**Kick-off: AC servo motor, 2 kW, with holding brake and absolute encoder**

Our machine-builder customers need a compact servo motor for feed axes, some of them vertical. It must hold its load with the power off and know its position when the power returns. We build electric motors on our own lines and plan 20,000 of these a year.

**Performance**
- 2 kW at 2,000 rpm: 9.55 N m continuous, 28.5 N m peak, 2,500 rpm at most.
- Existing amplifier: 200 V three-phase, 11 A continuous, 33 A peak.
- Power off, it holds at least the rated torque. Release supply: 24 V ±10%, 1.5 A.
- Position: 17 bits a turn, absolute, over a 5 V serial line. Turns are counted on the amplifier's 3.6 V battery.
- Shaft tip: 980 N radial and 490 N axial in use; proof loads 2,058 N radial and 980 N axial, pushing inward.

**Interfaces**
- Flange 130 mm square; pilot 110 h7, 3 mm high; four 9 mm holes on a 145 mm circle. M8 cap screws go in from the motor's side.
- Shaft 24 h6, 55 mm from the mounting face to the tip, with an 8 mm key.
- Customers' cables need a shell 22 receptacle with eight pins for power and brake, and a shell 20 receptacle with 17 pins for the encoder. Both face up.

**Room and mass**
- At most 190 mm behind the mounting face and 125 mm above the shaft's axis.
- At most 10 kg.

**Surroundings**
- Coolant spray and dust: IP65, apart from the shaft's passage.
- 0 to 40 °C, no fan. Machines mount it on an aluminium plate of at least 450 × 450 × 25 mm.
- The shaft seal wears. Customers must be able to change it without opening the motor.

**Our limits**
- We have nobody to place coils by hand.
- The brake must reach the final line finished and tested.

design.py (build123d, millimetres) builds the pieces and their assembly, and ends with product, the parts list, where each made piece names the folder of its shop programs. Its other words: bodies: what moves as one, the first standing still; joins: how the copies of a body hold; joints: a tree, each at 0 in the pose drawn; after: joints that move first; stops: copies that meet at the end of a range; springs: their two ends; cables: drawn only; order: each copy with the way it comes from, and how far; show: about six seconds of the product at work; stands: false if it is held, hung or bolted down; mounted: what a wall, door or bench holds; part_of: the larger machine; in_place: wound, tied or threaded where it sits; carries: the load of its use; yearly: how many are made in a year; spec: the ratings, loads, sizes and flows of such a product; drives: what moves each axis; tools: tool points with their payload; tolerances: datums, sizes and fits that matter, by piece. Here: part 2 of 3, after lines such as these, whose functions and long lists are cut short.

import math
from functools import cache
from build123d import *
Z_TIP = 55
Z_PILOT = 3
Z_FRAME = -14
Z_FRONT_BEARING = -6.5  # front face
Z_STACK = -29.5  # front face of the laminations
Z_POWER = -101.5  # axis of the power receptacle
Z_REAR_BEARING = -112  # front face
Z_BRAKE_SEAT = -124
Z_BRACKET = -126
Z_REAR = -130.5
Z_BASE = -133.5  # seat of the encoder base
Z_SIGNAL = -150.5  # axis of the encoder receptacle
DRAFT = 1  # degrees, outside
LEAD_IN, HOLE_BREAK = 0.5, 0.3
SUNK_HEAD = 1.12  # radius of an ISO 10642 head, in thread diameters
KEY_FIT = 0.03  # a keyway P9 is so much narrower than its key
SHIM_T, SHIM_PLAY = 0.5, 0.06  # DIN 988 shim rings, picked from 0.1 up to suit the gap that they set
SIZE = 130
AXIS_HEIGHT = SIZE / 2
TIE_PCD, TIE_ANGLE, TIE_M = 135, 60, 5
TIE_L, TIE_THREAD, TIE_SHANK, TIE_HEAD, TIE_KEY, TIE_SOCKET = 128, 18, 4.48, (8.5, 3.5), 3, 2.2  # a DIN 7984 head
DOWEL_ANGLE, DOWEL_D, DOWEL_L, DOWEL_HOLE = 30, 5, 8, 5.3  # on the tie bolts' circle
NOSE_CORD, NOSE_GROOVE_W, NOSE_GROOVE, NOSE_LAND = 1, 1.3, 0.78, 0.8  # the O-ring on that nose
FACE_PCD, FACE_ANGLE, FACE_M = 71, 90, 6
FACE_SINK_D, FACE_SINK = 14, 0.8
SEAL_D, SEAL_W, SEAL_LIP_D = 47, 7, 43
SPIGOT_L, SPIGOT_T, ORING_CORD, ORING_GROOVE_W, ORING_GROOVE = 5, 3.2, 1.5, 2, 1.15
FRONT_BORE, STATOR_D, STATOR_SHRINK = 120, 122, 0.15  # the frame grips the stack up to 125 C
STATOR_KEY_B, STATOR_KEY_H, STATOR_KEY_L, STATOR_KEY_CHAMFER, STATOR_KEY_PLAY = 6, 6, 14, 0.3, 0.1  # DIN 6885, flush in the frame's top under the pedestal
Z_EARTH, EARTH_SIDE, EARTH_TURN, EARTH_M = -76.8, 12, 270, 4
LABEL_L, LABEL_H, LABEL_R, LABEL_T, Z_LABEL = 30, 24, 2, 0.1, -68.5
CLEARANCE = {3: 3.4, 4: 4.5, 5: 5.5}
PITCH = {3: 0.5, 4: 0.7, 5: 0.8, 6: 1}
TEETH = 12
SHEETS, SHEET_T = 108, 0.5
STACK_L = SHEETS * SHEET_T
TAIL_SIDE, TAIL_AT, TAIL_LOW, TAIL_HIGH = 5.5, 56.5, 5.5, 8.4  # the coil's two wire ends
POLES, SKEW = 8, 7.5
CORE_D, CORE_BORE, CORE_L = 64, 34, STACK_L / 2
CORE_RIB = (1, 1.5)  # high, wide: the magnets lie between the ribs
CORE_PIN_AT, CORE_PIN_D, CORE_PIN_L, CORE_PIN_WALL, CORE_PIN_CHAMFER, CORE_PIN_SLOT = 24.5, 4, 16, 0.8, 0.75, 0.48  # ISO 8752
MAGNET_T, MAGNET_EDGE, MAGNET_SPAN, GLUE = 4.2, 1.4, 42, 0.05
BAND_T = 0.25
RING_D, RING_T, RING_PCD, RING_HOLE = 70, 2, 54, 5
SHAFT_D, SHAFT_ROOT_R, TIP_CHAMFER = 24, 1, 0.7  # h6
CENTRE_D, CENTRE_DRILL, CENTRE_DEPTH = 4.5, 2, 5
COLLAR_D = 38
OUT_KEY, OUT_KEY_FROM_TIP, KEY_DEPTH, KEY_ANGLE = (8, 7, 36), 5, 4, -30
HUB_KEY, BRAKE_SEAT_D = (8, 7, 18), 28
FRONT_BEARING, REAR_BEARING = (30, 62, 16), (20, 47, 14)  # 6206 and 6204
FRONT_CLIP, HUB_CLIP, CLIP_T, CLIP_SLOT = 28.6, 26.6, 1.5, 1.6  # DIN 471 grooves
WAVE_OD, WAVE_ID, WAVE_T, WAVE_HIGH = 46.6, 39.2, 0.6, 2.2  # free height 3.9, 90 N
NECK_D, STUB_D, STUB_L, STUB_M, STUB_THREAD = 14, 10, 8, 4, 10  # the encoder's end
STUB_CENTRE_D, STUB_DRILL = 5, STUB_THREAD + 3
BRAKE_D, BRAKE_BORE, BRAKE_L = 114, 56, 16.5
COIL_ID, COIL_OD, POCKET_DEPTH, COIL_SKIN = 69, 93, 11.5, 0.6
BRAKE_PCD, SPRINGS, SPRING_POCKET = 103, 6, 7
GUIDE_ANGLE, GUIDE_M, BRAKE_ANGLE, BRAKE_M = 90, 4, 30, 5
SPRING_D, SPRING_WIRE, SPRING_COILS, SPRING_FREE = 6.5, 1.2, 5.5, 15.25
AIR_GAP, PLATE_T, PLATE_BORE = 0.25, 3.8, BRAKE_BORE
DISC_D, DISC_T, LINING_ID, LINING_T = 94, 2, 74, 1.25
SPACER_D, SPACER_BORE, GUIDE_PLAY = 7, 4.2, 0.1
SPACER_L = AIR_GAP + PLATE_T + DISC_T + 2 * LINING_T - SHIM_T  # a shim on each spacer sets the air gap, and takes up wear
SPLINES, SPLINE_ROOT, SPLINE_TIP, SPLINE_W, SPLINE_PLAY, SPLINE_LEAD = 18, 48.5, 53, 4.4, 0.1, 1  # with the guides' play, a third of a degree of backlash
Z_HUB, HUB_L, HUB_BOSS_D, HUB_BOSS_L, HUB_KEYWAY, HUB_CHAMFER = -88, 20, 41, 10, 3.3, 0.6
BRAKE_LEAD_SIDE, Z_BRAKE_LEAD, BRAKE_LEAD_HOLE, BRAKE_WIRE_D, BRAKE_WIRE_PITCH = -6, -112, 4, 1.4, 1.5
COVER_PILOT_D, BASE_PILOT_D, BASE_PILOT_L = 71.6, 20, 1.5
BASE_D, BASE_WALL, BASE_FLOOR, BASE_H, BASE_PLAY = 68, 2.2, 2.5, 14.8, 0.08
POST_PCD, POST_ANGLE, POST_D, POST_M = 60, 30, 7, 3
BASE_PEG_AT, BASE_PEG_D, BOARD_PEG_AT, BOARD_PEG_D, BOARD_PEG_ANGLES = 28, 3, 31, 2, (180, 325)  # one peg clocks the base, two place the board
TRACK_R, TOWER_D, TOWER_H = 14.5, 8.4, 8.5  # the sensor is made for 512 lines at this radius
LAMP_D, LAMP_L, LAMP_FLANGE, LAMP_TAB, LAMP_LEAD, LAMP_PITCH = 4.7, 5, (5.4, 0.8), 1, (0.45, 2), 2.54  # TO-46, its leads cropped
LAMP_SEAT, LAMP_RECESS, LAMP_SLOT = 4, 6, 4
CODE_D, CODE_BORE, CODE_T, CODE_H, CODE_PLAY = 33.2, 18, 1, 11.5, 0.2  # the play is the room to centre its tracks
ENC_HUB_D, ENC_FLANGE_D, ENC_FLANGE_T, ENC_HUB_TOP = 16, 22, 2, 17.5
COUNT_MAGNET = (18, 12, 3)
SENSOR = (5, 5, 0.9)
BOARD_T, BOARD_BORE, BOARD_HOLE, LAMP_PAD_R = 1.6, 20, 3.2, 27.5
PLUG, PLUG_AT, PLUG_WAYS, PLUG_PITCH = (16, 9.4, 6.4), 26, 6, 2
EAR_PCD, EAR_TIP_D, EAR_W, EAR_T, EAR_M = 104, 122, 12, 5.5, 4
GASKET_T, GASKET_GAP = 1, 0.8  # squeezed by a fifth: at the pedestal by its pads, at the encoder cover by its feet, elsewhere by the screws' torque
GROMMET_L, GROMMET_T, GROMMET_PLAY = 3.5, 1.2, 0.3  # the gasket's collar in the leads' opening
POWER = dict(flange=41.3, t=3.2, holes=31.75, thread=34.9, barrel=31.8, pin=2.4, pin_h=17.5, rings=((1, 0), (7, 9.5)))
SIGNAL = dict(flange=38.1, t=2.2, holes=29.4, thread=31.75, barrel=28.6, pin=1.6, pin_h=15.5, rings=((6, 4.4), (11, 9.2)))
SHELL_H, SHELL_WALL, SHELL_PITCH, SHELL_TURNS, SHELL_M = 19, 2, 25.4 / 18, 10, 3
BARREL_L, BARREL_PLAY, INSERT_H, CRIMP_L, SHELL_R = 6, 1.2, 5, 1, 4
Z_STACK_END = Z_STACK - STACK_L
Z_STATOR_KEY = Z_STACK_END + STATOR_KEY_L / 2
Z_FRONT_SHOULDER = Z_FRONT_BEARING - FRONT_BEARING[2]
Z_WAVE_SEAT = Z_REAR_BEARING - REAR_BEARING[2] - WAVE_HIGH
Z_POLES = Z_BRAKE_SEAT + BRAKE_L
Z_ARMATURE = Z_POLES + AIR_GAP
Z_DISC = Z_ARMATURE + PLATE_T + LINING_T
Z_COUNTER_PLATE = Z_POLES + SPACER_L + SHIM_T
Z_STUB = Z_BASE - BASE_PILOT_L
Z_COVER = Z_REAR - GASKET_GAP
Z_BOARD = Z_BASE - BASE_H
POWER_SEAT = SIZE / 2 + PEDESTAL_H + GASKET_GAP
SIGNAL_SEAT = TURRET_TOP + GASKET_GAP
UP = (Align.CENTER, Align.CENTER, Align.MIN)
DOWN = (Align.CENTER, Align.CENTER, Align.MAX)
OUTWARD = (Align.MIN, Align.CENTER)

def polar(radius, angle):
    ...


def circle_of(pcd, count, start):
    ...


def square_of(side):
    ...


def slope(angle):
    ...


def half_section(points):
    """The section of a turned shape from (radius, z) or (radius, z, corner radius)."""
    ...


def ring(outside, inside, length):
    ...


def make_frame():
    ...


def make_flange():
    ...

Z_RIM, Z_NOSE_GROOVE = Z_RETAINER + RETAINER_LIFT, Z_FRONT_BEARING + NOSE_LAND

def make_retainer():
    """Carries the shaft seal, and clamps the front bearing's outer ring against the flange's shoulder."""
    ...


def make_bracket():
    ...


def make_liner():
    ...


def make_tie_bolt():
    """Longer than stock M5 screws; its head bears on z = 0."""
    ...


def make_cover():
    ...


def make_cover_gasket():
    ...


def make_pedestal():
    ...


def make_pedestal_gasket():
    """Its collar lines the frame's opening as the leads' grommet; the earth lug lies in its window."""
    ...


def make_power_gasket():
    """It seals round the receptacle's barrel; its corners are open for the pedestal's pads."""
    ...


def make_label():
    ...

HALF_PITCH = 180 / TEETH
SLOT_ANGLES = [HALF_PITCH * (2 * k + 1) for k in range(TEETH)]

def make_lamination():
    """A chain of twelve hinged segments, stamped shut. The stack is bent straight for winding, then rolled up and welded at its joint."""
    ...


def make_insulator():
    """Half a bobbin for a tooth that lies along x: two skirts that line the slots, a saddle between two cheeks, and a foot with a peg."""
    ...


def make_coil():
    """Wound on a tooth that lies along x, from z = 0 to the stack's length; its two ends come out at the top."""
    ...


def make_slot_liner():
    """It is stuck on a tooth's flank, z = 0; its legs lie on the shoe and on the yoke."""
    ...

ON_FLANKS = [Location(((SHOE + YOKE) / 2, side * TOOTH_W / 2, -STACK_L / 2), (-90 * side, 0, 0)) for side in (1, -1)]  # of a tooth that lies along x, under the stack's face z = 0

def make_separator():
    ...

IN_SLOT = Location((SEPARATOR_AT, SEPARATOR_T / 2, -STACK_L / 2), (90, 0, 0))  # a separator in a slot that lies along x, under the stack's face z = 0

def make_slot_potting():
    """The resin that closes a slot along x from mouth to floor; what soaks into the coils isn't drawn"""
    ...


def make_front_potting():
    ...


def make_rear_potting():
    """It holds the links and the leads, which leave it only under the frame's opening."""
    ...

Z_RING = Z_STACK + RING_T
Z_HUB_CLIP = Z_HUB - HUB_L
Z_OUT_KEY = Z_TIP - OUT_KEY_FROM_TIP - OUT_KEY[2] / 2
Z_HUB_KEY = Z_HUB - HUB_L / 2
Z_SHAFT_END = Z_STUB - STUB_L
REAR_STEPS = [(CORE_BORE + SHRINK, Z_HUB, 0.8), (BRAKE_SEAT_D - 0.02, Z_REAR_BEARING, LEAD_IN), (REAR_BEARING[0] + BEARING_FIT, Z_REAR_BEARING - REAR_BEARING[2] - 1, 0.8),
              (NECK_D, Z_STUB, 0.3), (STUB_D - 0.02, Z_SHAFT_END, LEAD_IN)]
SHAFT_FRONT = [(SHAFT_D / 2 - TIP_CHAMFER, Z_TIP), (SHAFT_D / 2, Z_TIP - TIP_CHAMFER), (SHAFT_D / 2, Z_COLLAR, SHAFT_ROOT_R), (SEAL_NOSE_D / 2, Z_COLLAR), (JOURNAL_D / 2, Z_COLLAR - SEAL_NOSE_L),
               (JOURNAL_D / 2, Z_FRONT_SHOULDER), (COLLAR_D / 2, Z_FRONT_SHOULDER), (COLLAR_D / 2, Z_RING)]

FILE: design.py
def shaft_rear():
    points, z = [], Z_RING
    for d, end, lead in REAR_STEPS:
        points += [(d / 2, z), (d / 2, end + lead), (d / 2 - lead, end)]
        z = end
    return points


def make_shaft():
    """Its keyways face +x."""
    with BuildPart() as shaft:
        revolve(half_section([(0, Z_TIP), *SHAFT_FRONT, *shaft_rear(), (0, Z_SHAFT_END)]), Axis.Z)
        for groove, z in ((FRONT_CLIP, Z_FRONT_BEARING), (HUB_CLIP, Z_HUB_CLIP - CLIP_SLOT)):
            with Locations((0, 0, z)):
                add(ring(COLLAR_D, groove, CLIP_SLOT), mode=Mode.SUBTRACT)
        for (wide, _, long), z, d in ((OUT_KEY, Z_OUT_KEY, SHAFT_D), (HUB_KEY, Z_HUB_KEY, BRAKE_SEAT_D)):
            with BuildSketch(Plane.YZ.offset(d / 2 - KEY_DEPTH)), Locations((0, z)):
                SlotOverall(long, wide - KEY_FIT, rotation=90)
            extrude(amount=KEY_DEPTH + 1, mode=Mode.SUBTRACT)
        with Locations((0, 0, Z_TIP)):
            CounterSinkHole(CENTRE_DRILL / 2, CENTRE_D / 2, CENTRE_DEPTH, counter_sink_angle=60)
        with Locations(Location((0, 0, Z_SHAFT_END), (180, 0, 0))):
            CounterSinkHole(STUB_M / 2, STUB_CENTRE_D / 2, STUB_THREAD, counter_sink_angle=60)
            Hole((STUB_M - PITCH[STUB_M]) / 2, STUB_DRILL)
    return shaft.part


CORE_POCKET_AT, CORE_POCKET = polar(CORE_PIN_AT, -SKEW / 2), CORE_PIN_L / 2 + LEAD_IN


def core_outline():
    high, wide = CORE_RIB
    with BuildSketch() as outline:
        Circle(CORE_D / 2)
        with PolarLocations(CORE_D / 2, POLES, 180 / POLES):
            RectangleRounded(2 * high, wide, 0.3)
    return outline.sketch


def make_core():
    """The seat of one ring of magnets. Two lie face to face on one pin, whose pocket is half the skew off a pole."""
    with BuildPart() as core:
        extrude(core_outline(), amount=CORE_L)
        Hole(CORE_BORE / 2)
        chamfer([e for e in core.edges().filter_by(GeomType.CIRCLE) if e.is_closed], LEAD_IN)
        with Locations((*CORE_POCKET_AT, CORE_L)):
            Hole(CORE_PIN_D / 2, CORE_POCKET)
    return core.part


def make_balance_ring():
    """Its holes take the balancing putty."""
    with BuildPart() as balance:
        add(ring(RING_D, CORE_BORE, RING_T))
        chamfer(balance.edges().filter_by(GeomType.CIRCLE).group_by(SortBy.RADIUS)[0].sort_by(Axis.Z)[-1], LEAD_IN)
        with PolarLocations(RING_PCD / 2, POLES):
            Hole(RING_HOLE / 2)
    return balance.part


def make_magnet():
    """Thickest in the middle, for a sine-shaped field."""
    r, half = CORE_D / 2 + GLUE, MAGNET_SPAN / 2
    with BuildPart() as magnet:
        with BuildSketch():
            with BuildLine():
                ThreePointArc(polar(r, -half), (r, 0), polar(r, half))
                Line(polar(r, half), polar(r + MAGNET_EDGE, half))
                ThreePointArc(polar(r + MAGNET_EDGE, half), (r + MAGNET_T, 0), polar(r + MAGNET_EDGE, -half))
                Line(polar(r + MAGNET_EDGE, -half), polar(r, -half))
            make_face()
        extrude(amount=STACK_L / 2 - 2 * GLUE)
    return magnet.part


def make_band():
    inside = CORE_D + 2 * (GLUE + MAGNET_T)
    return ring(inside + 2 * BAND_T, inside, STACK_L)


# ================================================================ Brake


def spline(play):
    with BuildSketch() as outline:
        Circle(SPLINE_ROOT / 2 + 2 * play)
        with PolarLocations(0, SPLINES):
            Rectangle(SPLINE_TIP, SPLINE_W + play, align=OUTWARD)
        Circle(SPLINE_TIP / 2 + 2 * play, mode=Mode.INTERSECT)
        fillet(outline.vertices(), 0.5)
    return outline.sketch


def hub_bore(diameter):
    with BuildSketch() as bore:
        Circle(diameter / 2)
        RectangleRounded(BRAKE_SEAT_D / 2 + HUB_KEYWAY, HUB_KEY[0] + 0.02, 0.25, align=OUTWARD)
    return bore.sketch


HUB_LEAD_IN = [(SPLINE_TIP / 2 - SPLINE_LEAD, 0), (SPLINE_TIP / 2 + 0.5, SPLINE_LEAD + 0.5)]
HUB_BORE = [(BRAKE_SEAT_D / 2 + HUB_CHAMFER, 0), (BRAKE_SEAT_D / 2, HUB_CHAMFER), (BRAKE_SEAT_D / 2, HUB_L - HUB_CHAMFER), (BRAKE_SEAT_D / 2 + HUB_CHAMFER, HUB_L)]


def make_brake_hub():
    """Its spline is wider than the rear bearing, which passes through the brake's disc. The bore's chamfers clear the root of the shaft's shoulder."""
    with BuildPart() as hub:
        extrude(spline(0), amount=HUB_L - HUB_BOSS_L)
        Cylinder(HUB_BOSS_D / 2, HUB_L, align=UP)
        extrude(hub_bore(BRAKE_SEAT_D), amount=HUB_L, mode=Mode.SUBTRACT)
        revolve(half_section([*HUB_LEAD_IN, (HUB_LEAD_IN[1][0], 0)]), Axis.Z, mode=Mode.SUBTRACT)
        revolve(half_section([(0, 0), *HUB_BORE, (0, HUB_L)]), Axis.Z, mode=Mode.SUBTRACT)
    return hub.part


def make_brake_disc():
    with BuildPart() as disc:
        with BuildSketch():
            Circle(DISC_D / 2)
            add(spline(SPLINE_PLAY), mode=Mode.SUBTRACT)
        extrude(amount=DISC_T)
    return disc.part


def make_lining():
    return ring(DISC_D, LINING_ID, LINING_T)


def brake_pockets():
    with BuildSketch() as pockets:
        Circle(COIL_OD / 2)
        Circle(COIL_ID / 2, mode=Mode.SUBTRACT)
        with PolarLocations(BRAKE_PCD / 2, SPRINGS):
            Circle(SPRING_POCKET / 2)
    return pockets.sketch


def brake_lead_hole():
    """The way out for the coil's leads, in the brake body's coordinates."""
    with BuildPart() as way:
        with BuildSketch(Plane.XZ.offset(-(COIL_ID + COIL_OD) / 4)), Locations((BRAKE_LEAD_SIDE, Z_BRAKE_LEAD - Z_BRAKE_SEAT)):
            Circle(BRAKE_LEAD_HOLE / 2)
        extrude(amount=-BRAKE_D / 2)
    return way.part


def make_brake_body():
    """The magnet: an inner and an outer pole round the coil's groove."""
    with BuildPart() as body:
        add(ring(BRAKE_D, BRAKE_BORE, BRAKE_L))
        chamfer(body.edges().filter_by(GeomType.CIRCLE).group_by(SortBy.RADIUS)[0].sort_by(Axis.Z)[0], LEAD_IN)
        extrude(brake_pockets().moved(Location((0, 0, BRAKE_L - POCKET_DEPTH))), amount=POCKET_DEPTH, dir=(0, 0, 1), mode=Mode.SUBTRACT)
        with Locations(circle_of(BRAKE_PCD, 3, GUIDE_ANGLE)):
            Hole(GUIDE_M / 2)
        with Locations(circle_of(BRAKE_PCD, 3, BRAKE_ANGLE)):
            Hole(BRAKE_M / 2)
        add(brake_lead_hole(), mode=Mode.SUBTRACT)
    return body.part


def make_brake_coil():
    return ring(COIL_OD - 2 * COIL_SKIN, COIL_ID + 2 * COIL_SKIN, POCKET_DEPTH - 2 * COIL_SKIN)


def make_brake_potting():
    """It fills the groove round the coil, and the leads' hole as their bush."""
    z_lead = Z_BRAKE_LEAD - Z_POLES + POCKET_DEPTH
    with BuildPart() as potting:
        add(ring(COIL_OD, COIL_ID, POCKET_DEPTH - COIL_SKIN))
        with Locations((0, 0, POCKET_DEPTH - BRAKE_L)):
            add(brake_lead_hole())
        Cylinder(BRAKE_D / 2, POCKET_DEPTH, align=UP, mode=Mode.INTERSECT)
        add(make_brake_coil(), mode=Mode.SUBTRACT)
        with BuildSketch(Plane.XZ.offset(-(COIL_ID + COIL_OD) / 4)), Locations((BRAKE_LEAD_SIDE, z_lead)):
            SlotCenterToCenter(BRAKE_WIRE_PITCH, BRAKE_WIRE_PITCH)
        extrude(amount=-BRAKE_D / 2, mode=Mode.SUBTRACT)
    return potting.part


def make_spring():
    """The room that its coils take, as fitted."""
    return ring(SPRING_D, SPRING_D - 2 * SPRING_WIRE, POCKET_DEPTH + AIR_GAP)


def make_armature():
    """Three notches ride on the spacers, and take the brake's torque."""
    with BuildPart() as armature:
        with BuildSketch():
            Circle(BRAKE_D / 2)
            Circle(PLATE_BORE / 2, mode=Mode.SUBTRACT)
            with PolarLocations(BRAKE_PCD / 2 + SPACER_D, 3, GUIDE_ANGLE):
                SlotCenterToCenter(2 * SPACER_D, SPACER_D + GUIDE_PLAY, mode=Mode.SUBTRACT)
        extrude(amount=PLATE_T)
    return armature.part


def make_counter_plate():
    with BuildPart() as plate:
        add(ring(BRAKE_D, PLATE_BORE, PLATE_T))
        with Locations(Plane.XY.offset(PLATE_T)), Locations(circle_of(BRAKE_PCD, 3, GUIDE_ANGLE)):
            CounterSinkHole(CLEARANCE[GUIDE_M] / 2, SUNK_HEAD * GUIDE_M, counter_sink_angle=90)
    return plate.part


def make_spacer():
    return ring(SPACER_D, SPACER_BORE, SPACER_L)


# ================================================================ Encoder: z runs from the base's seat toward the rear


BOARD_PEGS = [polar(BOARD_PEG_AT, angle) for angle in BOARD_PEG_ANGLES]


def lamp_way():
    """Under the lamp's seat: room for its flange, and a slot for its tab and its wires."""
    with BuildPart() as way:
        with BuildSketch(), Locations((TRACK_R, 0)):
            Circle(LAMP_RECESS / 2)
            RectangleRounded(LAMP_PAD_R + 1.5 - TRACK_R, LAMP_SLOT, 1, align=OUTWARD)
        extrude(amount=LAMP_SEAT, taper=DRAFT)
    return way.part


def peg(diameter, high):
    with BuildPart() as part:
        Cylinder(diameter / 2, high, align=UP)
        chamfer(part.edges().sort_by(Axis.Z)[-1], HOLE_BREAK)
    return part.part


def make_encoder_base():
    """A resin cup that keeps the bracket's heat from the board and shields the disc. The lamp goes into its tower from below."""
    r, bore, lean = BASE_D / 2, (BASE_PILOT_D + BASE_PLAY) / 2, BASE_H * slope(DRAFT)
    with BuildPart() as base:
        revolve(half_section([(bore + HOLE_BREAK, 0), (r + lean, 0), (r, BASE_H), (r - BASE_WALL, BASE_H), (r - BASE_WALL - lean, BASE_FLOOR, 1), (bore, BASE_FLOOR), (bore, HOLE_BREAK)]), Axis.Z)
        with BuildSketch(Plane.XY.offset(BASE_H)):
            with PolarLocations(POST_PCD / 2 - POST_D / 2 + 0.5, 3, POST_ANGLE):
                RectangleRounded(POST_D - 0.5, POST_D - 1, 2, align=OUTWARD)
            with Locations([Location((*p, 0), (0, 0, angle)) for p, angle in zip(BOARD_PEGS, BOARD_PEG_ANGLES)]):
                RectangleRounded(2 * BOARD_PEG_D, 1.5 * BOARD_PEG_D, 0.8)
        extrude(amount=-BASE_H + BASE_FLOOR - 1, taper=-DRAFT)
        with Locations((TRACK_R, 0, BASE_FLOOR)):
            Cone(TOWER_D / 2 + 0.1, TOWER_D / 2, TOWER_H - BASE_FLOOR, align=UP)
            Hole(LAMP_D / 2 + GLUE)
        add(lamp_way(), mode=Mode.SUBTRACT)
        with Locations(circle_of(POST_PCD, 3, POST_ANGLE)):
            Cone(BOARD_HOLE / 2 + lean, BOARD_HOLE / 2, BASE_H, align=UP, mode=Mode.SUBTRACT)
        with Locations(Plane.XY.offset(BASE_H)), Locations(BOARD_PEGS):
            add(peg(BOARD_PEG_D - BASE_PLAY, BOARD_T))
        with Locations(Location((0, BASE_PEG_AT, 0), (180, 0, 0))):
            add(peg(BASE_PEG_D - BASE_PLAY, BASE_PILOT_L))
    return base.part


HUB_FOOT, CODE_SEAT_R = Z_BASE - Z_STUB, (CODE_BORE - CODE_PLAY) / 2
ENC_HUB_OUTSIDE = [(COUNT_MAGNET[1] / 2 - GLUE - 0.3, ENC_HUB_TOP), (COUNT_MAGNET[1] / 2 - GLUE, ENC_HUB_TOP - 0.3), (COUNT_MAGNET[1] / 2 - GLUE, ENC_HUB_TOP - COUNT_MAGNET[2]),
                   (CODE_SEAT_R - 0.3, ENC_HUB_TOP - COUNT_MAGNET[2]), (CODE_SEAT_R, ENC_HUB_TOP - COUNT_MAGNET[2] - 0.3), (CODE_SEAT_R, CODE_H),
                   (ENC_FLANGE_D / 2, CODE_H), (ENC_FLANGE_D / 2, CODE_H - ENC_FLANGE_T), (ENC_HUB_D / 2, CODE_H - ENC_FLANGE_T), (ENC_HUB_D / 2, HUB_FOOT)]
ENC_HUB_INSIDE = [(STUB_D / 2 + LEAD_IN, HUB_FOOT), (STUB_D / 2, HUB_FOOT + LEAD_IN), (STUB_D / 2, HUB_FOOT + STUB_L + LEAD_IN), (CLEARANCE[STUB_M] / 2, HUB_FOOT + STUB_L + LEAD_IN),
                  (CLEARANCE[STUB_M] / 2, ENC_HUB_TOP)]


def make_encoder_hub():
    """Its centre screw draws it against the shaft's shoulder, which sets the disc 1.4 from the sensor."""
    with BuildPart() as hub:
        revolve(half_section(ENC_HUB_OUTSIDE + ENC_HUB_INSIDE), Axis.Z)
    return hub.part


def make_board():
    with BuildPart() as board:
        add(ring(BASE_D, BOARD_BORE, BOARD_T))
        with Locations(circle_of(POST_PCD, 3, POST_ANGLE)):
            Hole(BOARD_HOLE / 2)
        with Locations(BOARD_PEGS):
            Hole(BOARD_PEG_D / 2)
    return board.part


def make_code_disc():
    return ring(CODE_D, CODE_BORE, CODE_T)


def make_count_magnet():
    return ring(*COUNT_MAGNET)


def make_lamp():
    """TO-46; z = 0 is the face of its flange that seats in the tower."""
    (flange, thick), (lead, long) = LAMP_FLANGE, LAMP_LEAD
    with BuildPart() as lamp:
        Cylinder(LAMP_D / 2, LAMP_L - thick, align=UP)
        fillet(lamp.edges().sort_by(Axis.Z)[-1], 1.8)  # the lens
        with BuildSketch():
            Circle(flange / 2)
            Rectangle(flange / 2 + LAMP_TAB, LAMP_TAB, align=OUTWARD)
        extrude(amount=-thick)
        with Locations((0, LAMP_PITCH / 2, -thick), (0, -LAMP_PITCH / 2, -thick)):
            Cylinder(lead / 2, long, align=DOWN)
    return lamp.part


def make_sensor():
    with BuildPart() as sensor:
        Box(*SENSOR, align=UP)
    return sensor.part


def make_plug():
    with BuildPart() as plug:
        Box(*PLUG, align=UP)
        with Locations((0, PLUG[1] / 4, PLUG[2])):  # the keyway that allows it one way only
            Box(PLUG[0] / 2, PLUG[1] / 2, 1.6, mode=Mode.SUBTRACT)
    return plug.part


# ================================================================ Bought parts


def pin_places(kind):
    return [p for count, radius in kind["rings"] for p in circle_of(2 * radius, count, -90)]


def receptacle_shell(kind):
    """z = 0 is the flange's underside."""
    r, top = kind["thread"] / 2, kind["t"] + SHELL_H
    crests = [top - 1.6 - k * SHELL_PITCH for k in range(SHELL_TURNS)]
    thread = [p for z in crests for p in ((r, z), (r - 0.6, z - 0.55), (r, z - 1.1))]
    with BuildPart() as shell:
        with BuildSketch():
            RectangleRounded(kind["flange"], kind["flange"], SHELL_R)
            with Locations(square_of(kind["holes"])):
                Circle(1.6, mode=Mode.SUBTRACT)
        extrude(amount=kind["t"])
        revolve(half_section([(0, top), (r - 0.7, top), (r, top - 0.7), *thread, (r, 1), (kind["barrel"] / 2, 1), (kind["barrel"] / 2, -BARREL_L), (0, -BARREL_L)]), Axis.Z)
        Cylinder(r - SHELL_WALL, top, align=UP, mode=Mode.SUBTRACT)
        Cylinder(kind["barrel"] / 2 - SHELL_WALL, BARREL_L, align=DOWN, mode=Mode.SUBTRACT)
        with Locations((SHELL_WALL - r, 0, INSERT_H)):  # the key
            Box(2.4, 1.8, top - INSERT_H - 1.5, align=UP)
    return shell.part


def receptacle_insert(kind):
    with BuildPart() as insert:
        Cylinder(kind["thread"] / 2 - SHELL_WALL, INSERT_H, align=UP)
        Cylinder(kind["barrel"] / 2 - SHELL_WALL, BARREL_L, align=DOWN)
        with Locations(pin_places(kind)):
            Hole(kind["pin"] / 2)
    return insert.part


def receptacle_pin(kind):
    r, top = kind["pin"] / 2, kind["pin_h"]
    with BuildPart() as pin:
        collar = [(r, INSERT_H + 0.6), (r + 0.4, INSERT_H), (r, INSERT_H)]
        revolve(half_section([(0, top), (r, top, 0.8 * r), *collar, (r, -BARREL_L), (r + 0.4, -BARREL_L), (r + 0.4, -BARREL_L - CRIMP_L), (0, -BARREL_L - CRIMP_L)]), Axis.Z)
    return pin.part


def make_encoder_gasket():
    with BuildPart() as gasket:
        with BuildSketch():
            RectangleRounded(SIGNAL["flange"], SIGNAL["flange"], SHELL_R)
            Circle(SIGNAL["barrel"] / 2 + 0.2, mode=Mode.SUBTRACT)
            with Locations(square_of(SIGNAL["holes"])):
                Circle(1.7, mode=Mode.SUBTRACT)
        extrude(amount=GASKET_T)
    return gasket.part


def ball_track(bore, outside, width, play):
    """The ring that a bearing's balls run in."""
    with BuildPart() as track, Locations((0, 0, width / 2)):
        Torus((bore + outside) / 4, 0.15 * (outside - bore) + play)
    return track.part


def bearing_inner(bore, outside, width):
    r, land = bore / 2, bore / 2 + 0.16 * (outside - bore)
    with BuildPart() as inner:
        revolve(half_section([(r, 0, 1), (land, 0), (land, width), (r, width, 1)]), Axis.Z)
        add(ball_track(bore, outside, width, 0.02), mode=Mode.SUBTRACT)
    return inner.part


def bearing_outer(bore, outside, width):
    """Its balls and both seals are drawn in one with it"""
    r, land, lip = outside / 2, outside / 2 - 0.16 * (outside - bore), bore / 2 + 0.16 * (outside - bore) + 0.05
    with BuildPart() as outer:
        revolve(half_section([(r, 0, 1), (r, width, 1), (land, width), (land, width - 0.6), (lip, width - 0.6), (lip, 0.6), (land, 0.6), (land, 0)]), Axis.Z)
        add(ball_track(bore, outside, width, 0))
    return outer.part


def make_seal():
    """Its air side lies on z = 0; a dust lip, and a sprung lip further in."""
    r, outside = FRONT_BEARING[0] / 2, SEAL_D / 2
    with BuildPart() as seal:
        revolve(half_section([(outside - 0.4, 0), (outside, 0.5), (outside, SEAL_W - 0.6), (outside - 0.6, SEAL_W), (outside - 2, SEAL_W), (outside - 2.2, 2.4), (r + 2.2, 2.4), (r + 2.6, 5.2),
                              (r + 2, 6.5), (r + 1.5, 6.5), (r, 5), (r + 1.3, 2), (r, 0.8), (r, 0.3), (r + 2, 0.3), (r + 2.6, 1), (r + 3.8, 1), (r + 4.2, 0.1), (r + 5.2, 0.1), (r + 5.5, 0.8),
                              (r + 6.3, 0.8), (r + 6.6, 0)]), Axis.Z)
    return seal.part


def make_wave_washer():
    wave = (WAVE_HIGH - WAVE_T) / 2
    rims = [Edge.make_spline([(*polar(d / 2, a), wave + wave * math.cos(math.radians(3 * a))) for a in range(0, 360, 10)], periodic=True) for d in (WAVE_ID, WAVE_OD)]
    with BuildPart() as washer:
        extrude(Face.make_surface_from_curves(*rims), amount=WAVE_T, dir=(0, 0, 1))
    return washer.part


def circlip(groove):
    r, back, lug, gap = groove / 2, 3.4, 4.8, 4.2
    with BuildPart() as clip:
        with BuildSketch():
            with Locations((0, 0.2 * back)):
                Circle(r + 0.8 * back)
            with Locations((0, -0.6 * r)):
                Rectangle(gap + 8, r, align=(Align.CENTER, Align.MAX))
            Circle(r + lug, mode=Mode.INTERSECT)
            Circle(r, mode=Mode.SUBTRACT)
            Rectangle(gap, 2 * r, align=(Align.CENTER, Align.MAX), mode=Mode.SUBTRACT)
            with Locations((gap / 2 + 2, -r - 2), (-gap / 2 - 2, -r - 2)):
                Circle(1, mode=Mode.SUBTRACT)
        extrude(amount=CLIP_T)
    return clip.part


def parallel_key(wide, high, long):
    with BuildPart() as key:
        with BuildSketch(Plane.YZ):
            SlotOverall(long, wide, rotation=90)
        extrude(amount=high)
        chamfer([e for face in key.faces().filter_by(Axis.X) for e in face.edges()], 0.3)
    return key.part


def o_ring(bore, groove=ORING_GROOVE, cord=ORING_CORD):
    """As it lies in the groove of a spigot for that bore."""
    with BuildPart() as seal:
        Torus(bore / 2 - groove + cord / 2, cord / 2)
    return seal.part


def shim(bore, outside):
    """DIN 988"""
    return ring(outside, bore + SHIM_PLAY, SHIM_T)


def spring_washer(outside, inside, thick):
    """DIN 127 B, pressed flat."""
    with BuildPart() as washer:
        add(ring(outside, inside, thick))
        with Locations(Location((outside / 2, 0, thick / 2), (30, 0, 0))):
            Box(outside / 2 + 1, 0.3, 4 * thick, mode=Mode.SUBTRACT)
    return washer.part


def make_dowel():
    with BuildPart() as dowel:
        Cylinder(DOWEL_D / 2, DOWEL_L, align=UP)
        chamfer(dowel.edges().filter_by(GeomType.CIRCLE), 0.4)
    return dowel.part


def make_stator_key():
    with BuildPart() as key:
        with BuildSketch():
            SlotOverall(STATOR_KEY_L, STATOR_KEY_B)
        extrude(amount=STATOR_KEY_H)
        chamfer(key.faces().sort_by(Axis.Z)[0].edges() + key.faces().sort_by(Axis.Z)[-1].edges(), STATOR_KEY_CHAMFER)
    return key.part


def make_core_pin():
    with BuildPart() as pin:
        with Locations((0, 0, -CORE_PIN_L / 2)):
            Cylinder(CORE_PIN_D / 2, CORE_PIN_L)
            chamfer(pin.edges().filter_by(GeomType.CIRCLE), CORE_PIN_CHAMFER, 0.5 * CORE_PIN_WALL)
            Cylinder(CORE_PIN_D / 2 - CORE_PIN_WALL, CORE_PIN_L, mode=Mode.SUBTRACT)
        with Locations((0, -CORE_PIN_D / 2, -CORE_PIN_L / 2)):
            Box(CORE_PIN_SLOT, CORE_PIN_D, CORE_PIN_L, mode=Mode.SUBTRACT)
    return pin.part


def shank(m, length):
    return [(m / 2, -length + 0.12 * m), (0.38 * m, -length), (0, -length)]


def cap_screw(m, length):
    """ISO 4762"""
    head, key = {3: (5.5, 2.5), 4: (7, 3), 5: (8.5, 4)}[m]
    with BuildPart() as screw:
        revolve(half_section([(0, m), (head / 2 - 0.1 * m, m), (head / 2, 0.9 * m), (head / 2, 0), (m / 2, 0), *shank(m, length)]), Axis.Z)
        with BuildSketch(Plane.XY.offset(m)):
            RegularPolygon(key / 2, 6, major_radius=False)
        extrude(amount=-0.55 * m, mode=Mode.SUBTRACT)
    return screw.part


def countersunk_screw(m, length):
    """ISO 10642"""
    key = {4: 2.5, 6: 4}[m]
    with BuildPart() as screw:
        revolve(half_section([(0, 0), (SUNK_HEAD * m, 0), (m / 2, (0.5 - SUNK_HEAD) * m), *shank(m, length)]), Axis.Z)
        with BuildSketch():
            RegularPolygon(key / 2, 6, major_radius=False)
        extrude(amount=-0.44 * m, mode=Mode.SUBTRACT)
    return screw.part


def pan_screw(m, length):
    """ISO 7045"""
    head, high = {3: (5.6, 2.4), 4: (8, 3.1)}[m]
    with BuildPart() as screw:
        revolve(half_section([(0, high), (head / 2, high, 0.55 * high), (head / 2, 0), (m / 2, 0), *shank(m, length)]), Axis.Z)
        with BuildSketch(Plane.XY.offset(high)):
            Rectangle(m, 0.22 * m)
            Rectangle(0.22 * m, m)
        extrude(amount=-0.6 * high, mode=Mode.SUBTRACT)
    return screw.part


WASHER_M3, LOCK_M3, LOCK_M4, BONDED_M5 = (7, 3.2, 0.5), (6.2, 3.1, 0.8), (7.6, 4.1, 0.9), (9, 5.7, 1)
LUG_T, LUG_BARREL, LUG_REACH = 0.8, 4, 12


def make_lug():
    with BuildPart() as lug:
        with BuildSketch():
            Circle(4.25)
            Rectangle(LUG_REACH - 4, 3.4, align=OUTWARD)
            Circle(2.15, mode=Mode.SUBTRACT)
        extrude(amount=LUG_T)
        with BuildSketch(Plane.YZ.offset(LUG_REACH)), Locations((0, LUG_BARREL / 2)):
            Circle(LUG_BARREL / 2)
            Circle(LUG_BARREL / 2 - LUG_T, mode=Mode.SUBTRACT)
        extrude(amount=-5)
    return lug.part


# ================================================================ Places: the shaft points along +x

MOTOR = Location(Plane((0, 0, AXIS_HEIGHT), x_dir=(0, 1, 0), z_dir=(1, 0, 0)))


def front(z, turn=0.0, at=(0, 0)):
    """A piece's z toward the shaft's tip."""
    return MOTOR * Location((*at, z), (0, 0, turn))


def rear(z, turn=0.0, at=(0, 0)):
    """A piece's z toward the encoder, its y still up."""
    return MOTOR * Location((*at, z), (0, 180, 0)) * Location((0, 0, 0), (0, 0, turn))


def on_top(z, height, at=(0, 0), turn=0.0):
    """A piece's z upward, at a height over the axis."""
    return Location((z + at[0], at[1], AXIS_HEIGHT + height), (0, 0, turn))


TOOTH_ANGLES = [2 * HALF_PITCH * k for k in range(TEETH)]
MAGNET_PLACES = [(Z_STACK - (row + 1) * STACK_L / 2 + GLUE, KEY_ANGLE + row * SKEW + 360 * k / POLES) for row in (0, 1) for k in range(POLES)]

# ================================================================ Wiring
# Links and phase leads are fused to the coils' ends and potted with them, ahead of the brake. Each lead to the power receptacle has a curl of slack in the pedestal.

LINK_D, LEAD_D, SIGNAL_WIRE_D, LAMP_WIRE_D = 1.7, 2.2, 1.1, 0.8
BEND, CURL = 3.8, 3.2  # a wire's bend radius, in diameters; and that of the curls
LINK_LANES, LEAD_LANE, LANE_ENTRY = ((58.8, 5), (57.3, 2.9), (58.8, 7.6)), (58.9, 8.4), 13  # radius and height over the stack; degrees from a joint to its lane
TAIL_R, TAIL_TURN, LINK_JOINT, LEAD_JOINT = math.hypot(TAIL_AT, TAIL_SIDE), math.degrees(math.atan2(TAIL_SIDE, TAIL_AT)), 7, 8
CURL_LOW, CURL_HIGH, Z_CURL_REAR, Z_CURL_FRONT = 67.2, 81.6, -95.5, -80
PHASES = [("red", 60, 7, 10, 5), ("white", 90, 4.7, 2.4, 6), ("black", 120, -2.3, 0, 0)]  # first coil; x where the lead rises and where it returns; pin
BRAKE_FOLDS = [(1, [(-8.2, 80, Z_BRAKE_LEAD), (-8.2, 80, -103), (-8.2, 69.5, -103)], 2),  # side in the bush; corners of the fold; pin
               (-1, [(-11.5, 80, Z_BRAKE_LEAD + 1), (-12.5, 80, -92), (-11, 67.5, -92)], 1)]
LOOP_AT, SIGNAL_PINS = 22, (0, 1, 5, 4, 2, 3)  # height of the encoder wires' loop; the pin for each way of the plug
REARWARD, UPWARD, DOWNWARD = (0, 0, -1), (0, 1, 0), (0, -1, 0)


def wire(d, finish, stops):
    """Stops are (point, direction) about the shaft's axis."""
    return {"d": d, "finish": finish, "through": [["stator", [z, x, AXIS_HEIGHT + y], [w, u, v]] for (x, y, z), (u, v, w) in stops]}


def dressed(d, *corners):
    """Stops along straight runs from corner to corner, which are rounded to a curl's radius."""
    points = [Vector(p) for p in corners]
    ways = [(b - a).normalized() for a, b in zip(points, points[1:])]
    stops = [(points[0], ways[0])]
    for corner, a, b in zip(points[1:], ways, ways[1:]):
        half = math.radians(a.get_angle(b)) / 2
        run, rise = CURL * d * math.tan(half), CURL * d * (1 / math.cos(half) - 1)
        stops += [(corner - a * run, a), (corner + (b - a).normalized() * rise, (a + b).normalized()), (corner + b * run, b)]
    stops.append((points[-1], ways[-1]))
    return [(tuple(p), tuple(way)) for (p, way), before in zip(stops, [None, *stops]) if before is None or (p - before[0]).length > d / 2]


def round_stack(radius, high, angle, way=1):
    return (*polar(radius, angle), Z_STACK_END - high), (*polar(1, angle + 90 * way), 0)


def link(start, end, lane):
    """A sleeved wire from one coil's end to another's."""
    first, span = start + LANE_ENTRY, end - start - 2 * LANE_ENTRY
    steps = math.ceil(span / 20)
    return wire(LINK_D, "white plastic", [round_stack(TAIL_R, LINK_JOINT, start), *[round_stack(*lane, first + span * k / steps) for k in range(steps + 1)], round_stack(TAIL_R, LINK_JOINT, end)])


def contact(kind, pin):
    """The crimped end of a receptacle's pin."""
    (along, across), (z, seat) = pin_places(kind)[pin], ((Z_POWER, POWER_SEAT) if kind is POWER else (Z_SIGNAL, SIGNAL_SEAT))
    return across, seat - BARREL_L - CRIMP_L, z + along


def up_to(pin, low):
    """The last corner of a lead, and its end in the power receptacle."""
    x, y, z = contact(POWER, pin)
    return (x, low, z), (x, y, z)


def phase_lead(colour, coil, rise, back, pin):
    """From a coil's end round to the top of the potting, up through the grommet, and through a curl to its pin."""
    start, (radius, high) = coil - TAIL_TURN, LEAD_LANE
    curl = (rise, CURL_HIGH, Z_CURL_REAR), (rise, CURL_HIGH, Z_CURL_FRONT), (back, CURL_LOW, Z_CURL_FRONT), *up_to(pin, CURL_LOW)
    if coil == 90:  # this one starts under the opening
        return wire(LEAD_D, f"{colour} plastic", dressed(LEAD_D, round_stack(TAIL_R, LEAD_JOINT, start)[0], (rise, SIZE / 2 - GROMMET_L, Z_STACK_END - high), *curl))
    way, top = math.copysign(1, 90 - coil), math.degrees(math.acos(rise / radius))
    turn = math.degrees((CURL + 0.6) * LEAD_D / radius)
    (x, y, z), (u, v, _) = round_stack(radius, high, top - way * turn, way)
    joint = [round_stack(TAIL_R, LEAD_JOINT, start, way), round_stack(radius, high, start + way * (LANE_ENTRY - 2), way)]
    return wire(LEAD_D, f"{colour} plastic", joint + dressed(LEAD_D, (x, y, z), (rise, y + v * (rise - x) / u, z), *curl))


def earth_lead(pin):
    """From the lug's barrel round to the rear, along the pedestal's floor and up to its pin."""
    barrel, y = EARTH_SIDE - LUG_REACH + 1, SIZE / 2 + LUG_BARREL / 2
    return wire(LEAD_D, "green plastic", dressed(LEAD_D, (barrel, y, Z_EARTH), (barrel - (CURL + 0.1) * LEAD_D, y, Z_EARTH), *up_to(pin, CURL_LOW + 0.5)))


def brake_lead(side, fold, pin):
    """Up from the coil, and through a fold to its pin."""
    x, coil_top = BRAKE_LEAD_SIDE + side * BRAKE_WIRE_PITCH / 2, math.sqrt((COIL_OD / 2 - COIL_SKIN) ** 2 - BRAKE_LEAD_SIDE**2)
    return wire(BRAKE_WIRE_D, "yellow plastic", dressed(BRAKE_WIRE_D, (x, coil_top, Z_BRAKE_LEAD), (x, CURL_LOW, Z_BRAKE_LEAD), *fold, *up_to(pin, fold[-1][1])))

def signal_lead(finish, way, pin):
    """From the plug through a loop behind the board, so that the cover draws 45 off, clear of the plug, with its receptacle on."""
    x, y, z, bend = (way - (PLUG_WAYS - 1) / 2) * PLUG_PITCH, PLUG_AT + PLUG[1] / 2, Z_BOARD - BOARD_T - PLUG[2] / 2, BEND * SIGNAL_WIRE_D
    side = math.copysign(1, x)
    middle, z_loop = side * ((PLUG_WAYS - 1) / 2 * PLUG_PITCH + bend), z - 2 * bend
    return wire(SIGNAL_WIRE_D, finish, [((x, y, z), UPWARD), ((x, y + bend, z - bend), REARWARD), ((x, y, z_loop), DOWNWARD), ((x, LOOP_AT, z_loop), DOWNWARD),
                                        ((middle, LOOP_AT - abs(middle - x), z_loop), (side, 0, 0)), ((2 * middle - x, LOOP_AT, z_loop), UPWARD),
                                        (contact(SIGNAL, pin), UPWARD)])


def wiring():
    starts = [phase[1] for phase in PHASES]  # every third coil is of the same phase
    links = [link(a + 90 * k + TAIL_TURN, a + 90 * (k + 1) - TAIL_TURN, lane) for a, lane in zip(starts, LINK_LANES) for k in range(3)]
    star = [link(a + 270 + TAIL_TURN, b + 270 + TAIL_TURN, LINK_LANES[0]) for a, b in zip(starts, starts[1:])]
    signal = [signal_lead(f"{colour} plastic", way, pin) for way, (colour, pin) in enumerate(zip(("grey", "orange", "blue", "white", "black", "red"), SIGNAL_PINS))]
    z_lamp, bend = Z_BASE - LAMP_SEAT + LAMP_FLANGE[1] + LAMP_LEAD[1] - LAMP_WIRE_D / 2, BEND * LAMP_WIRE_D
    lamp = [wire(LAMP_WIRE_D, f"{colour} plastic", [((-TRACK_R, y, z_lamp), (-1, 0, 0)), ((bend - LAMP_PAD_R, y, z_lamp), (-1, 0, 0)),
                                                     ((-LAMP_PAD_R, y, z_lamp - bend), REARWARD), ((-LAMP_PAD_R, y, Z_BOARD), REARWARD)])
            for colour, y in (("black", LAMP_PITCH / 2), ("red", -LAMP_PITCH / 2))]
    return [*[phase_lead(*phase) for phase in PHASES], earth_lead(7), *links, *star, *[brake_lead(*fold) for fold in BRAKE_FOLDS], *signal, *lamp]


if __name__ == "__main__":
    lamination, insulator, coil, magnet = make_lamination(), make_insulator(), make_coil(), make_magnet()
    balance_ring, lining, spring, spacer, dowel = make_balance_ring(), make_lining(), make_spring(), make_spacer(), make_dowel()
    tie_bolt, face_screw, guide_screw, brake_screw = make_tie_bolt(), countersunk_screw(FACE_M, 16), countersunk_screw(GUIDE_M, 20), cap_screw(BRAKE_M, 16)
    board_screw, cover_screw, power_screw, signal_screw = pan_screw(POST_M, 25), cap_screw(EAR_M, 12), cap_screw(SHELL_M, 35), pan_screw(SHELL_M, 10)
    power_pin, signal_pin, washer, lock_washer = receptacle_pin(POWER), receptacle_pin(SIGNAL), ring(*WASHER_M3), spring_washer(*LOCK_M3)
    brake_shim, bonded_seal, core = shim(GUIDE_M, 8), ring(*BONDED_M5), make_core()
    slot_liner, separator, slot_potting = make_slot_liner(), make_separator(), make_slot_potting()
    assembly = Compound(children=[
        front(0) * make_frame(),  # Frame-1
        front(0) * make_flange(),  # Flange-1
        front(0) * make_retainer(),  # Bearing retainer-1
        front(0) * make_bracket(),  # Rear bracket-1
        front(Z_WAVE_SEAT) * make_liner(),  # Bearing liner-1
        rear(Z_COVER) * make_cover(),  # Encoder cover-1
        rear(Z_REAR) * make_cover_gasket(),  # Cover gasket-1
        on_top(Z_POWER, SIZE / 2) * make_pedestal(),  # Pedestal-1
        on_top(Z_POWER, SIZE / 2) * make_pedestal_gasket(),  # Pedestal gasket-1
        Location((Z_LABEL, -SIZE / 2, AXIS_HEIGHT), (90, 0, 0)) * make_label(),  # Rating label-1
        rear(Z_PILOT) * make_seal(),  # Shaft seal-1
        front(Z_NOSE_GROOVE + NOSE_GROOVE_W / 2) * o_ring(FRONT_BEARING[1], NOSE_GROOVE, NOSE_CORD),  # Retainer O-ring-1
        front(Z_FRAME - SPIGOT_L / 2) * o_ring(FRONT_BORE),  # Front O-ring-1
        front(Z_BRACKET + SPIGOT_L / 2) * o_ring(STATOR_D),  # Rear O-ring-1
        *[front(z - DOWEL_L / 2, at=polar(TIE_PCD / 2, DOWEL_ANGLE)) * dowel for z in (Z_FRAME, Z_BRACKET)],  # Dowel
        *[rear(Z_REAR, at=p) * tie_bolt for p in circle_of(TIE_PCD, 4, TIE_ANGLE)],  # Tie bolt
        *[front(Z_PILOT - FACE_SINK, at=p) * face_screw for p in circle_of(FACE_PCD, 3, FACE_ANGLE)],  # Face screw
        *[rear(Z_COVER - EAR_T, at=p) * cover_screw for p in circle_of(EAR_PCD, 4, 45)],  # Cover screw
        *[front(Z_STACK - (k + 1) * SHEET_T) * lamination for k in range(SHEETS)],  # Lamination
        on_top(Z_STATOR_KEY, SIZE / 2 - STATOR_KEY_H) * make_stator_key(),  # Stator key-1
        *[front(Z_STACK, a) * flank * slot_liner for a in TOOTH_ANGLES for flank in ON_FLANKS],  # Slot liner
        *[front(Z_STACK, a) * insulator for a in TOOTH_ANGLES],  # Tooth insulator
        *[rear(Z_STACK_END, 180 - a) * insulator for a in TOOTH_ANGLES],  # Tooth insulator
        *[rear(Z_STACK, 180 - a) * coil for a in TOOTH_ANGLES],  # Coil
        *[front(Z_STACK, a) * IN_SLOT * separator for a in SLOT_ANGLES],  # Phase separator
        *[front(Z_STACK_END, a) * slot_potting for a in SLOT_ANGLES],  # Slot potting
        front(Z_STACK) * make_front_potting(),  # Front potting-1
        rear(Z_STACK_END) * make_rear_potting(),  # Rear potting-1
        front(0, KEY_ANGLE) * make_shaft(),  # Shaft-1
        front(Z_OUT_KEY, KEY_ANGLE, polar(SHAFT_D / 2 - KEY_DEPTH, KEY_ANGLE)) * parallel_key(*OUT_KEY),  # Shaft key-1
        rear(Z_STACK, 180 - KEY_ANGLE) * core,  # Rotor core-1
        front(Z_STACK_END, KEY_ANGLE + SKEW) * core,  # Rotor core-2
        front(Z_STACK - CORE_L + CORE_PIN_L / 2, at=polar(CORE_PIN_AT, KEY_ANGLE + SKEW / 2)) * make_core_pin(),  # Core pin-1
        *[front(z, KEY_ANGLE) * balance_ring for z in (Z_STACK, Z_STACK_END - RING_T)],  # Balance ring
        *[front(z, a) * magnet for z, a in MAGNET_PLACES],  # Magnet
        front(Z_STACK_END) * make_band(),  # Magnet band-1
        front(Z_FRONT_SHOULDER) * bearing_inner(*FRONT_BEARING),  # Front bearing inner ring-1
        front(Z_FRONT_SHOULDER) * bearing_outer(*FRONT_BEARING),  # Front bearing outer ring-1
        front(Z_FRONT_BEARING) * circlip(FRONT_CLIP),  # Bearing circlip-1
        rear(Z_REAR_BEARING) * bearing_inner(*REAR_BEARING),  # Rear bearing inner ring-1
        rear(Z_REAR_BEARING) * bearing_outer(*REAR_BEARING),  # Rear bearing outer ring-1
        front(Z_WAVE_SEAT) * make_wave_washer(),  # Wave washer-1
        front(Z_HUB_KEY, KEY_ANGLE, polar(BRAKE_SEAT_D / 2 - KEY_DEPTH, KEY_ANGLE)) * parallel_key(*HUB_KEY),  # Hub key-1
        front(Z_HUB_CLIP, KEY_ANGLE) * make_brake_hub(),  # Brake hub-1
        rear(Z_HUB_CLIP) * circlip(HUB_CLIP),  # Hub circlip-1
        front(Z_DISC, KEY_ANGLE) * make_brake_disc(),  # Brake disc-1
        *[front(z) * lining for z in (Z_DISC - LINING_T, Z_DISC + DISC_T)],  # Brake lining
        front(Z_BRAKE_SEAT) * make_brake_body(),  # Brake body-1
        front(Z_POLES - POCKET_DEPTH) * make_brake_coil(),  # Brake coil-1
        front(Z_POLES - POCKET_DEPTH) * make_brake_potting(),  # Brake potting-1
        *[front(Z_POLES - POCKET_DEPTH, at=p) * spring for p in circle_of(BRAKE_PCD, SPRINGS, 0)],  # Brake spring
        front(Z_ARMATURE) * make_armature(),  # Brake armature-1
        *[front(Z_POLES, at=p) * spacer for p in circle_of(BRAKE_PCD, 3, GUIDE_ANGLE)],  # Brake spacer
        *[front(Z_POLES + SPACER_L, at=p) * brake_shim for p in circle_of(BRAKE_PCD, 3, GUIDE_ANGLE)],  # Brake shim
        front(Z_COUNTER_PLATE) * make_counter_plate(),  # Counter plate-1
        *[front(Z_COUNTER_PLATE + PLATE_T, at=p) * guide_screw for p in circle_of(BRAKE_PCD, 3, GUIDE_ANGLE)],  # Counter plate screw
        *[rear(Z_REAR, at=p) * bonded_seal for p in circle_of(BRAKE_PCD, 3, BRAKE_ANGLE)],  # Bonded seal
        *[rear(Z_REAR - BONDED_M5[2], at=p) * brake_screw for p in circle_of(BRAKE_PCD, 3, BRAKE_ANGLE)],  # Brake screw
        rear(Z_BASE) * make_encoder_base(),  # Encoder base-1
        rear(Z_BASE - LAMP_SEAT, at=(-TRACK_R, 0)) * make_lamp(),  # Encoder lamp-1
        rear(Z_BASE) * make_encoder_hub(),  # Encoder hub-1
        rear(Z_BASE - CODE_H) * make_code_disc(),  # Code disc-1
        rear(Z_BASE - ENC_HUB_TOP + COUNT_MAGNET[2]) * make_count_magnet(),  # Turn count magnet-1
        rear(Z_BASE - ENC_HUB_TOP) * cap_screw(STUB_M, 16),  # Hub screw-1
        rear(Z_BOARD) * make_board(),  # Encoder board-1
        front(Z_BOARD, at=(-TRACK_R, 0)) * make_sensor(),  # Photodiode array-1
        rear(Z_BOARD - BOARD_T, at=(0, PLUG_AT)) * make_plug(),  # Board plug-1
        *[rear(Z_BOARD - BOARD_T, at=p) * board_screw for p in circle_of(POST_PCD, 3, POST_ANGLE)],  # Board screw
        on_top(Z_POWER, POWER_SEAT - GASKET_GAP) * make_power_gasket(),  # Power gasket-1
        on_top(Z_POWER, POWER_SEAT) * receptacle_shell(POWER),  # Power receptacle-1
        on_top(Z_POWER, POWER_SEAT) * receptacle_insert(POWER),  # Power insert-1
        *[on_top(Z_POWER, POWER_SEAT, p) * power_pin for p in pin_places(POWER)],  # Power pin
        *[on_top(Z_POWER, POWER_SEAT + POWER["t"], p) * washer for p in square_of(POWER["holes"])],  # Pedestal washer
        *[on_top(Z_POWER, POWER_SEAT + POWER["t"] + WASHER_M3[2], p) * lock_washer for p in square_of(POWER["holes"])],  # Pedestal lock washer
        *[on_top(Z_POWER, POWER_SEAT + POWER["t"] + WASHER_M3[2] + LOCK_M3[2], p) * power_screw for p in square_of(POWER["holes"])],  # Pedestal screw
        on_top(Z_SIGNAL, SIGNAL_SEAT - GASKET_GAP) * make_encoder_gasket(),  # Encoder gasket-1
        on_top(Z_SIGNAL, SIGNAL_SEAT) * receptacle_shell(SIGNAL),  # Encoder receptacle-1
        on_top(Z_SIGNAL, SIGNAL_SEAT) * receptacle_insert(SIGNAL),  # Encoder insert-1
        *[on_top(Z_SIGNAL, SIGNAL_SEAT, p) * signal_pin for p in pin_places(SIGNAL)],  # Encoder pin
        *[on_top(Z_SIGNAL, SIGNAL_SEAT + SIGNAL["t"], p) * lock_washer for p in square_of(SIGNAL["holes"])],  # Receptacle lock washer
        *[on_top(Z_SIGNAL, SIGNAL_SEAT + SIGNAL["t"] + LOCK_M3[2], p) * signal_screw for p in square_of(SIGNAL["holes"])],  # Receptacle screw
        on_top(Z_EARTH, SIZE / 2, (0, EARTH_SIDE), EARTH_TURN) * make_lug(),  # Earth lug-1
        on_top(Z_EARTH, SIZE / 2 + LUG_T, (0, EARTH_SIDE)) * spring_washer(*LOCK_M4),  # Earth washer-1
        on_top(Z_EARTH, SIZE / 2 + LUG_T + LOCK_M4[2], (0, EARTH_SIDE)) * pan_screw(EARTH_M, 6),  # Earth screw-1
    ])


def copies(name, count, first=1):
    return [f"{name}-{k}" for k in range(first, first + count)]


def made(name, material, finish, **more):
    return {name: {"folder": name.lower().replace(" ", "_"), "material": material, "finish": finish, **more}}


def bought(name, what, finish, material=None, grams=None, **more):
    return {name: {"bought": what, "finish": finish, **({"material": material, "grams": grams} if material else {}), **more}}


def tie_thread(male, start, end):
    return {"male": male, "d": TIE_M, "pitch": PITCH[TIE_M], "from": list(start), "to": list(end)}


def put(names, way, travel):
    return {"put": names if isinstance(names, list) else [names], "from": way, "travel": travel}


PAINT, BLACK_STEEL, BRIGHT = "#1e2123 paint", "blackened steel", "bright steel"
FRONT, REAR, ABOVE = [1, 0, 0], [-1, 0, 0], [0, 0, 1]
KEY_WAY = [0, *polar(1, KEY_ANGLE)]
ON_AXIS = [0, 0, AXIS_HEIGHT]
LAMINATIONS, COILS, MAGNETS = copies("Lamination", SHEETS), copies("Coil", TEETH), copies("Magnet", 2 * POLES)
SLOT_LINERS, SEPARATORS, SLOT_POTTING = copies("Slot liner", 2 * TEETH), copies("Phase separator", TEETH), copies("Slot potting", TEETH)
POWER_UNIT = ["Power receptacle-1", "Power insert-1", *copies("Power pin", len(pin_places(POWER)))]
SIGNAL_UNIT = ["Encoder receptacle-1", "Encoder insert-1", *copies("Encoder pin", len(pin_places(SIGNAL)))]
POWER_NAME = "sealed receptacle CA3102E22-23P-F80, IP67, 8 crimp pins, 500 V 23 A, conductive black plating"
SIGNAL_NAME = "sealed receptacle CA3102E20-29P-F80, IP67, 17 crimp pins, conductive olive plating"
LOCK_M3_NAME = "spring lock washer M3, DIN 127 B, 3.1 x 6.2 x 0.8"
RESIN_NAME = "two-part epoxy potting resin, class F"
FRONT_BEARING_NAME = "sealed deep groove ball bearing 6206-2RS, 30 x 62 x 16"
REAR_BEARING_NAME = "sealed deep groove ball bearing 6204-2RS, 20 x 47 x 14"
RATED_TORQUE, PEAK_TORQUE, MOST_RPM = 9.55, 28.5, 2500
# Screws that are set in a removable thread locker, which also seals those whose holes run through a wall: name, count, what they go into
LOCKED = [("Tie bolt", 4, "Flange-1"), ("Face screw", 3, "Flange-1"), ("Cover screw", 4, "Rear bracket-1"), ("Board screw", 3, "Rear bracket-1"), ("Brake screw", 3, "Brake body-1"),
          ("Counter plate screw", 3, "Brake body-1"), ("Pedestal screw", 4, "Frame-1"), ("Receptacle screw", 4, "Encoder cover-1"), ("Hub screw", 1, "Shaft-1")]

product = {
    "name": "AC servo motor, 130 mm frame, 2 kW, with holding brake and absolute encoder",
    "yearly": 20000,
    "pieces": {
        **made("Frame", "aluminium 6063-T6", PAINT),
        **made("Flange", "aluminium A380", "aluminium", threads=[tie_thread(False, (*p, 0), (*p, Z_FRAME)) for p in circle_of(TIE_PCD, 4, TIE_ANGLE)]),
        **made("Tie bolt", "bolt steel 23MnB4", BLACK_STEEL, threads=[tie_thread(True, (0, 0, -TIE_L), (0, 0, TIE_THREAD - TIE_L))]),
        **made("Bearing retainer", "aluminium 6061-T6", "aluminium"),
        **made("Rear bracket", "aluminium A380", PAINT),
        **made("Bearing liner", "structural steel S355", BRIGHT),
        **made("Encoder cover", "aluminium A380", PAINT),
        **made("Cover gasket", "rubber NBR", "black rubber"),
        **made("Pedestal", "aluminium A380", PAINT),
        **made("Pedestal gasket", "rubber NBR", "black rubber"),
        **made("Power gasket", "rubber NBR", "black rubber"),
        **made("Rating label", "PET", "#c9cdca plastic"),
        **made("Lamination", "electrical steel M400-50A", "steel"),
        **made("Tooth insulator", "PBT-GF30 V0", "white plastic"),
        **made("Phase separator", "PET", "white plastic"),  # the class F laminate of polyester film and fleece
        **made("Shaft", "steel C45", BRIGHT),
        **made("Rotor core", "sintered steel", "steel"),
        **made("Balance ring", "aluminium 5052-H32", "aluminium"),
        **made("Brake hub", "sintered steel", "steel"),
        **made("Brake disc", "stainless steel 430", "stainless steel"),
        **made("Brake lining", "bakelite", "#4a3526 plastic"),  # a phenolic friction compound with a static friction value of 0.35 or more, at 0.2 MPa
        **made("Brake body", "sintered steel", BLACK_STEEL),  # the carbon-free, soft magnetic grade
        **made("Brake spring", "spring steel", BRIGHT),
        **made("Brake armature", "mild steel S235", "steel"),
        **made("Brake spacer", "sintered steel", "steel"),
        **made("Counter plate", "mild steel S235", "steel"),
        **made("Encoder base", "PPS-GF40", "black plastic"),
        **made("Encoder hub", "aluminium 6061-T6", "aluminium"),
        **made("Encoder board", "FR4", "green"),
        **bought("Coil", "enamelled copper winding wire 1.25 mm, class F, 35 turns, 11 A", "copper", "copper", 60),
        **bought("Slot liner", "self-adhesive polyimide insulating tape 10 x 0.13, class H, 25 long", "#c8872a plastic", "polyimide", 0.05),
        **bought("Front potting", RESIN_NAME, "#d9d4c3 plastic", "epoxy", 66),
        **bought("Rear potting", RESIN_NAME, "#d9d4c3 plastic", "epoxy", 53),
        **bought("Slot potting", RESIN_NAME, "#d9d4c3 plastic", "epoxy", 1.5),
        **bought("Magnet", "sintered neodymium arc magnet N42SH, 24 x 27 x 4.2", "nickel", "neodymium", 16.3),
        **bought("Magnet band", "aramid fibre banding tape with resin", "#b9a56a plastic", "aramid", 4),
        **bought("Brake coil", "enamelled copper winding wire 0.4 mm, 550 turns, brake coil 24 V 30 W", "copper", "copper", 158),
        **bought("Brake potting", RESIN_NAME, "#d9d4c3 plastic", "epoxy", 8),
        **bought("Front bearing inner ring", FRONT_BEARING_NAME, BRIGHT, "bearing steel 100Cr6", 60),
        **bought("Front bearing outer ring", FRONT_BEARING_NAME, BRIGHT, "bearing steel 100Cr6", 140),
        **bought("Rear bearing inner ring", REAR_BEARING_NAME, BRIGHT, "bearing steel 100Cr6", 32),
        **bought("Rear bearing outer ring", REAR_BEARING_NAME, BRIGHT, "bearing steel 100Cr6", 75),
        **bought("Wave washer", "wave spring washer for bearing 6204, 46.6 x 39.2 x 0.6, 90 N", BRIGHT, "spring steel", 2.3, flexible=True),
        **bought("Bearing circlip", "shaft circlip DIN 471 30 x 1.5, groove 28.6 x 1.6", BLACK_STEEL, "spring steel", 3.2, flexible=True),
        **bought("Hub circlip", "shaft circlip DIN 471 28 x 1.5, groove 26.6 x 1.6", BLACK_STEEL, "spring steel", 2.9, flexible=True),
        **bought("Shaft key", "parallel key DIN6885 A 8 x 7 x 36, steel C45", BRIGHT, "steel C45", 15),
        **bought("Hub key", "parallel key DIN6885 A 8 x 7 x 18, steel C45", BRIGHT, "steel C45", 7),
        **bought("Stator key", "parallel key DIN6885 A 6 x 6 x 14, steel C45", BRIGHT, "steel C45", 3.59),
        **bought("Core pin", "slotted spring pin ISO 8752 4 x 16, heavy duty, 11.24 kN", BLACK_STEEL, "spring steel", 0.933),
        **bought("Shaft seal", "rotary shaft seal 30 x 47 x 7, type AS, nbr", "black rubber", "rubber", 16),
        **bought("Retainer O-ring", "O-ring 60 x 1, NBR", "black rubber", "rubber NBR", 0.2),
        **bought("Front O-ring", "O-ring 117 x 1.5, NBR", "black rubber", "rubber NBR", 0.8),
        **bought("Rear O-ring", "O-ring 119 x 1.5, NBR", "black rubber", "rubber NBR", 0.8),
        **bought("Bonded seal", "bonded seal M5, 5.7 x 9 x 1, nitrile", "zinc steel", "zinc steel", 0.25),  # ring and lip as one piece
        **bought("Brake shim", "shim ring 4 x 8 x 0.5, steel, DIN 988", "steel", "steel", 0.15),
        **bought("Dowel", "ISO2338 5x8", BRIGHT),
        **bought("Face screw", "ISO10642 M6x16", BLACK_STEEL),
        **bought("Cover screw", "ISO4762 M4x12", BLACK_STEEL),
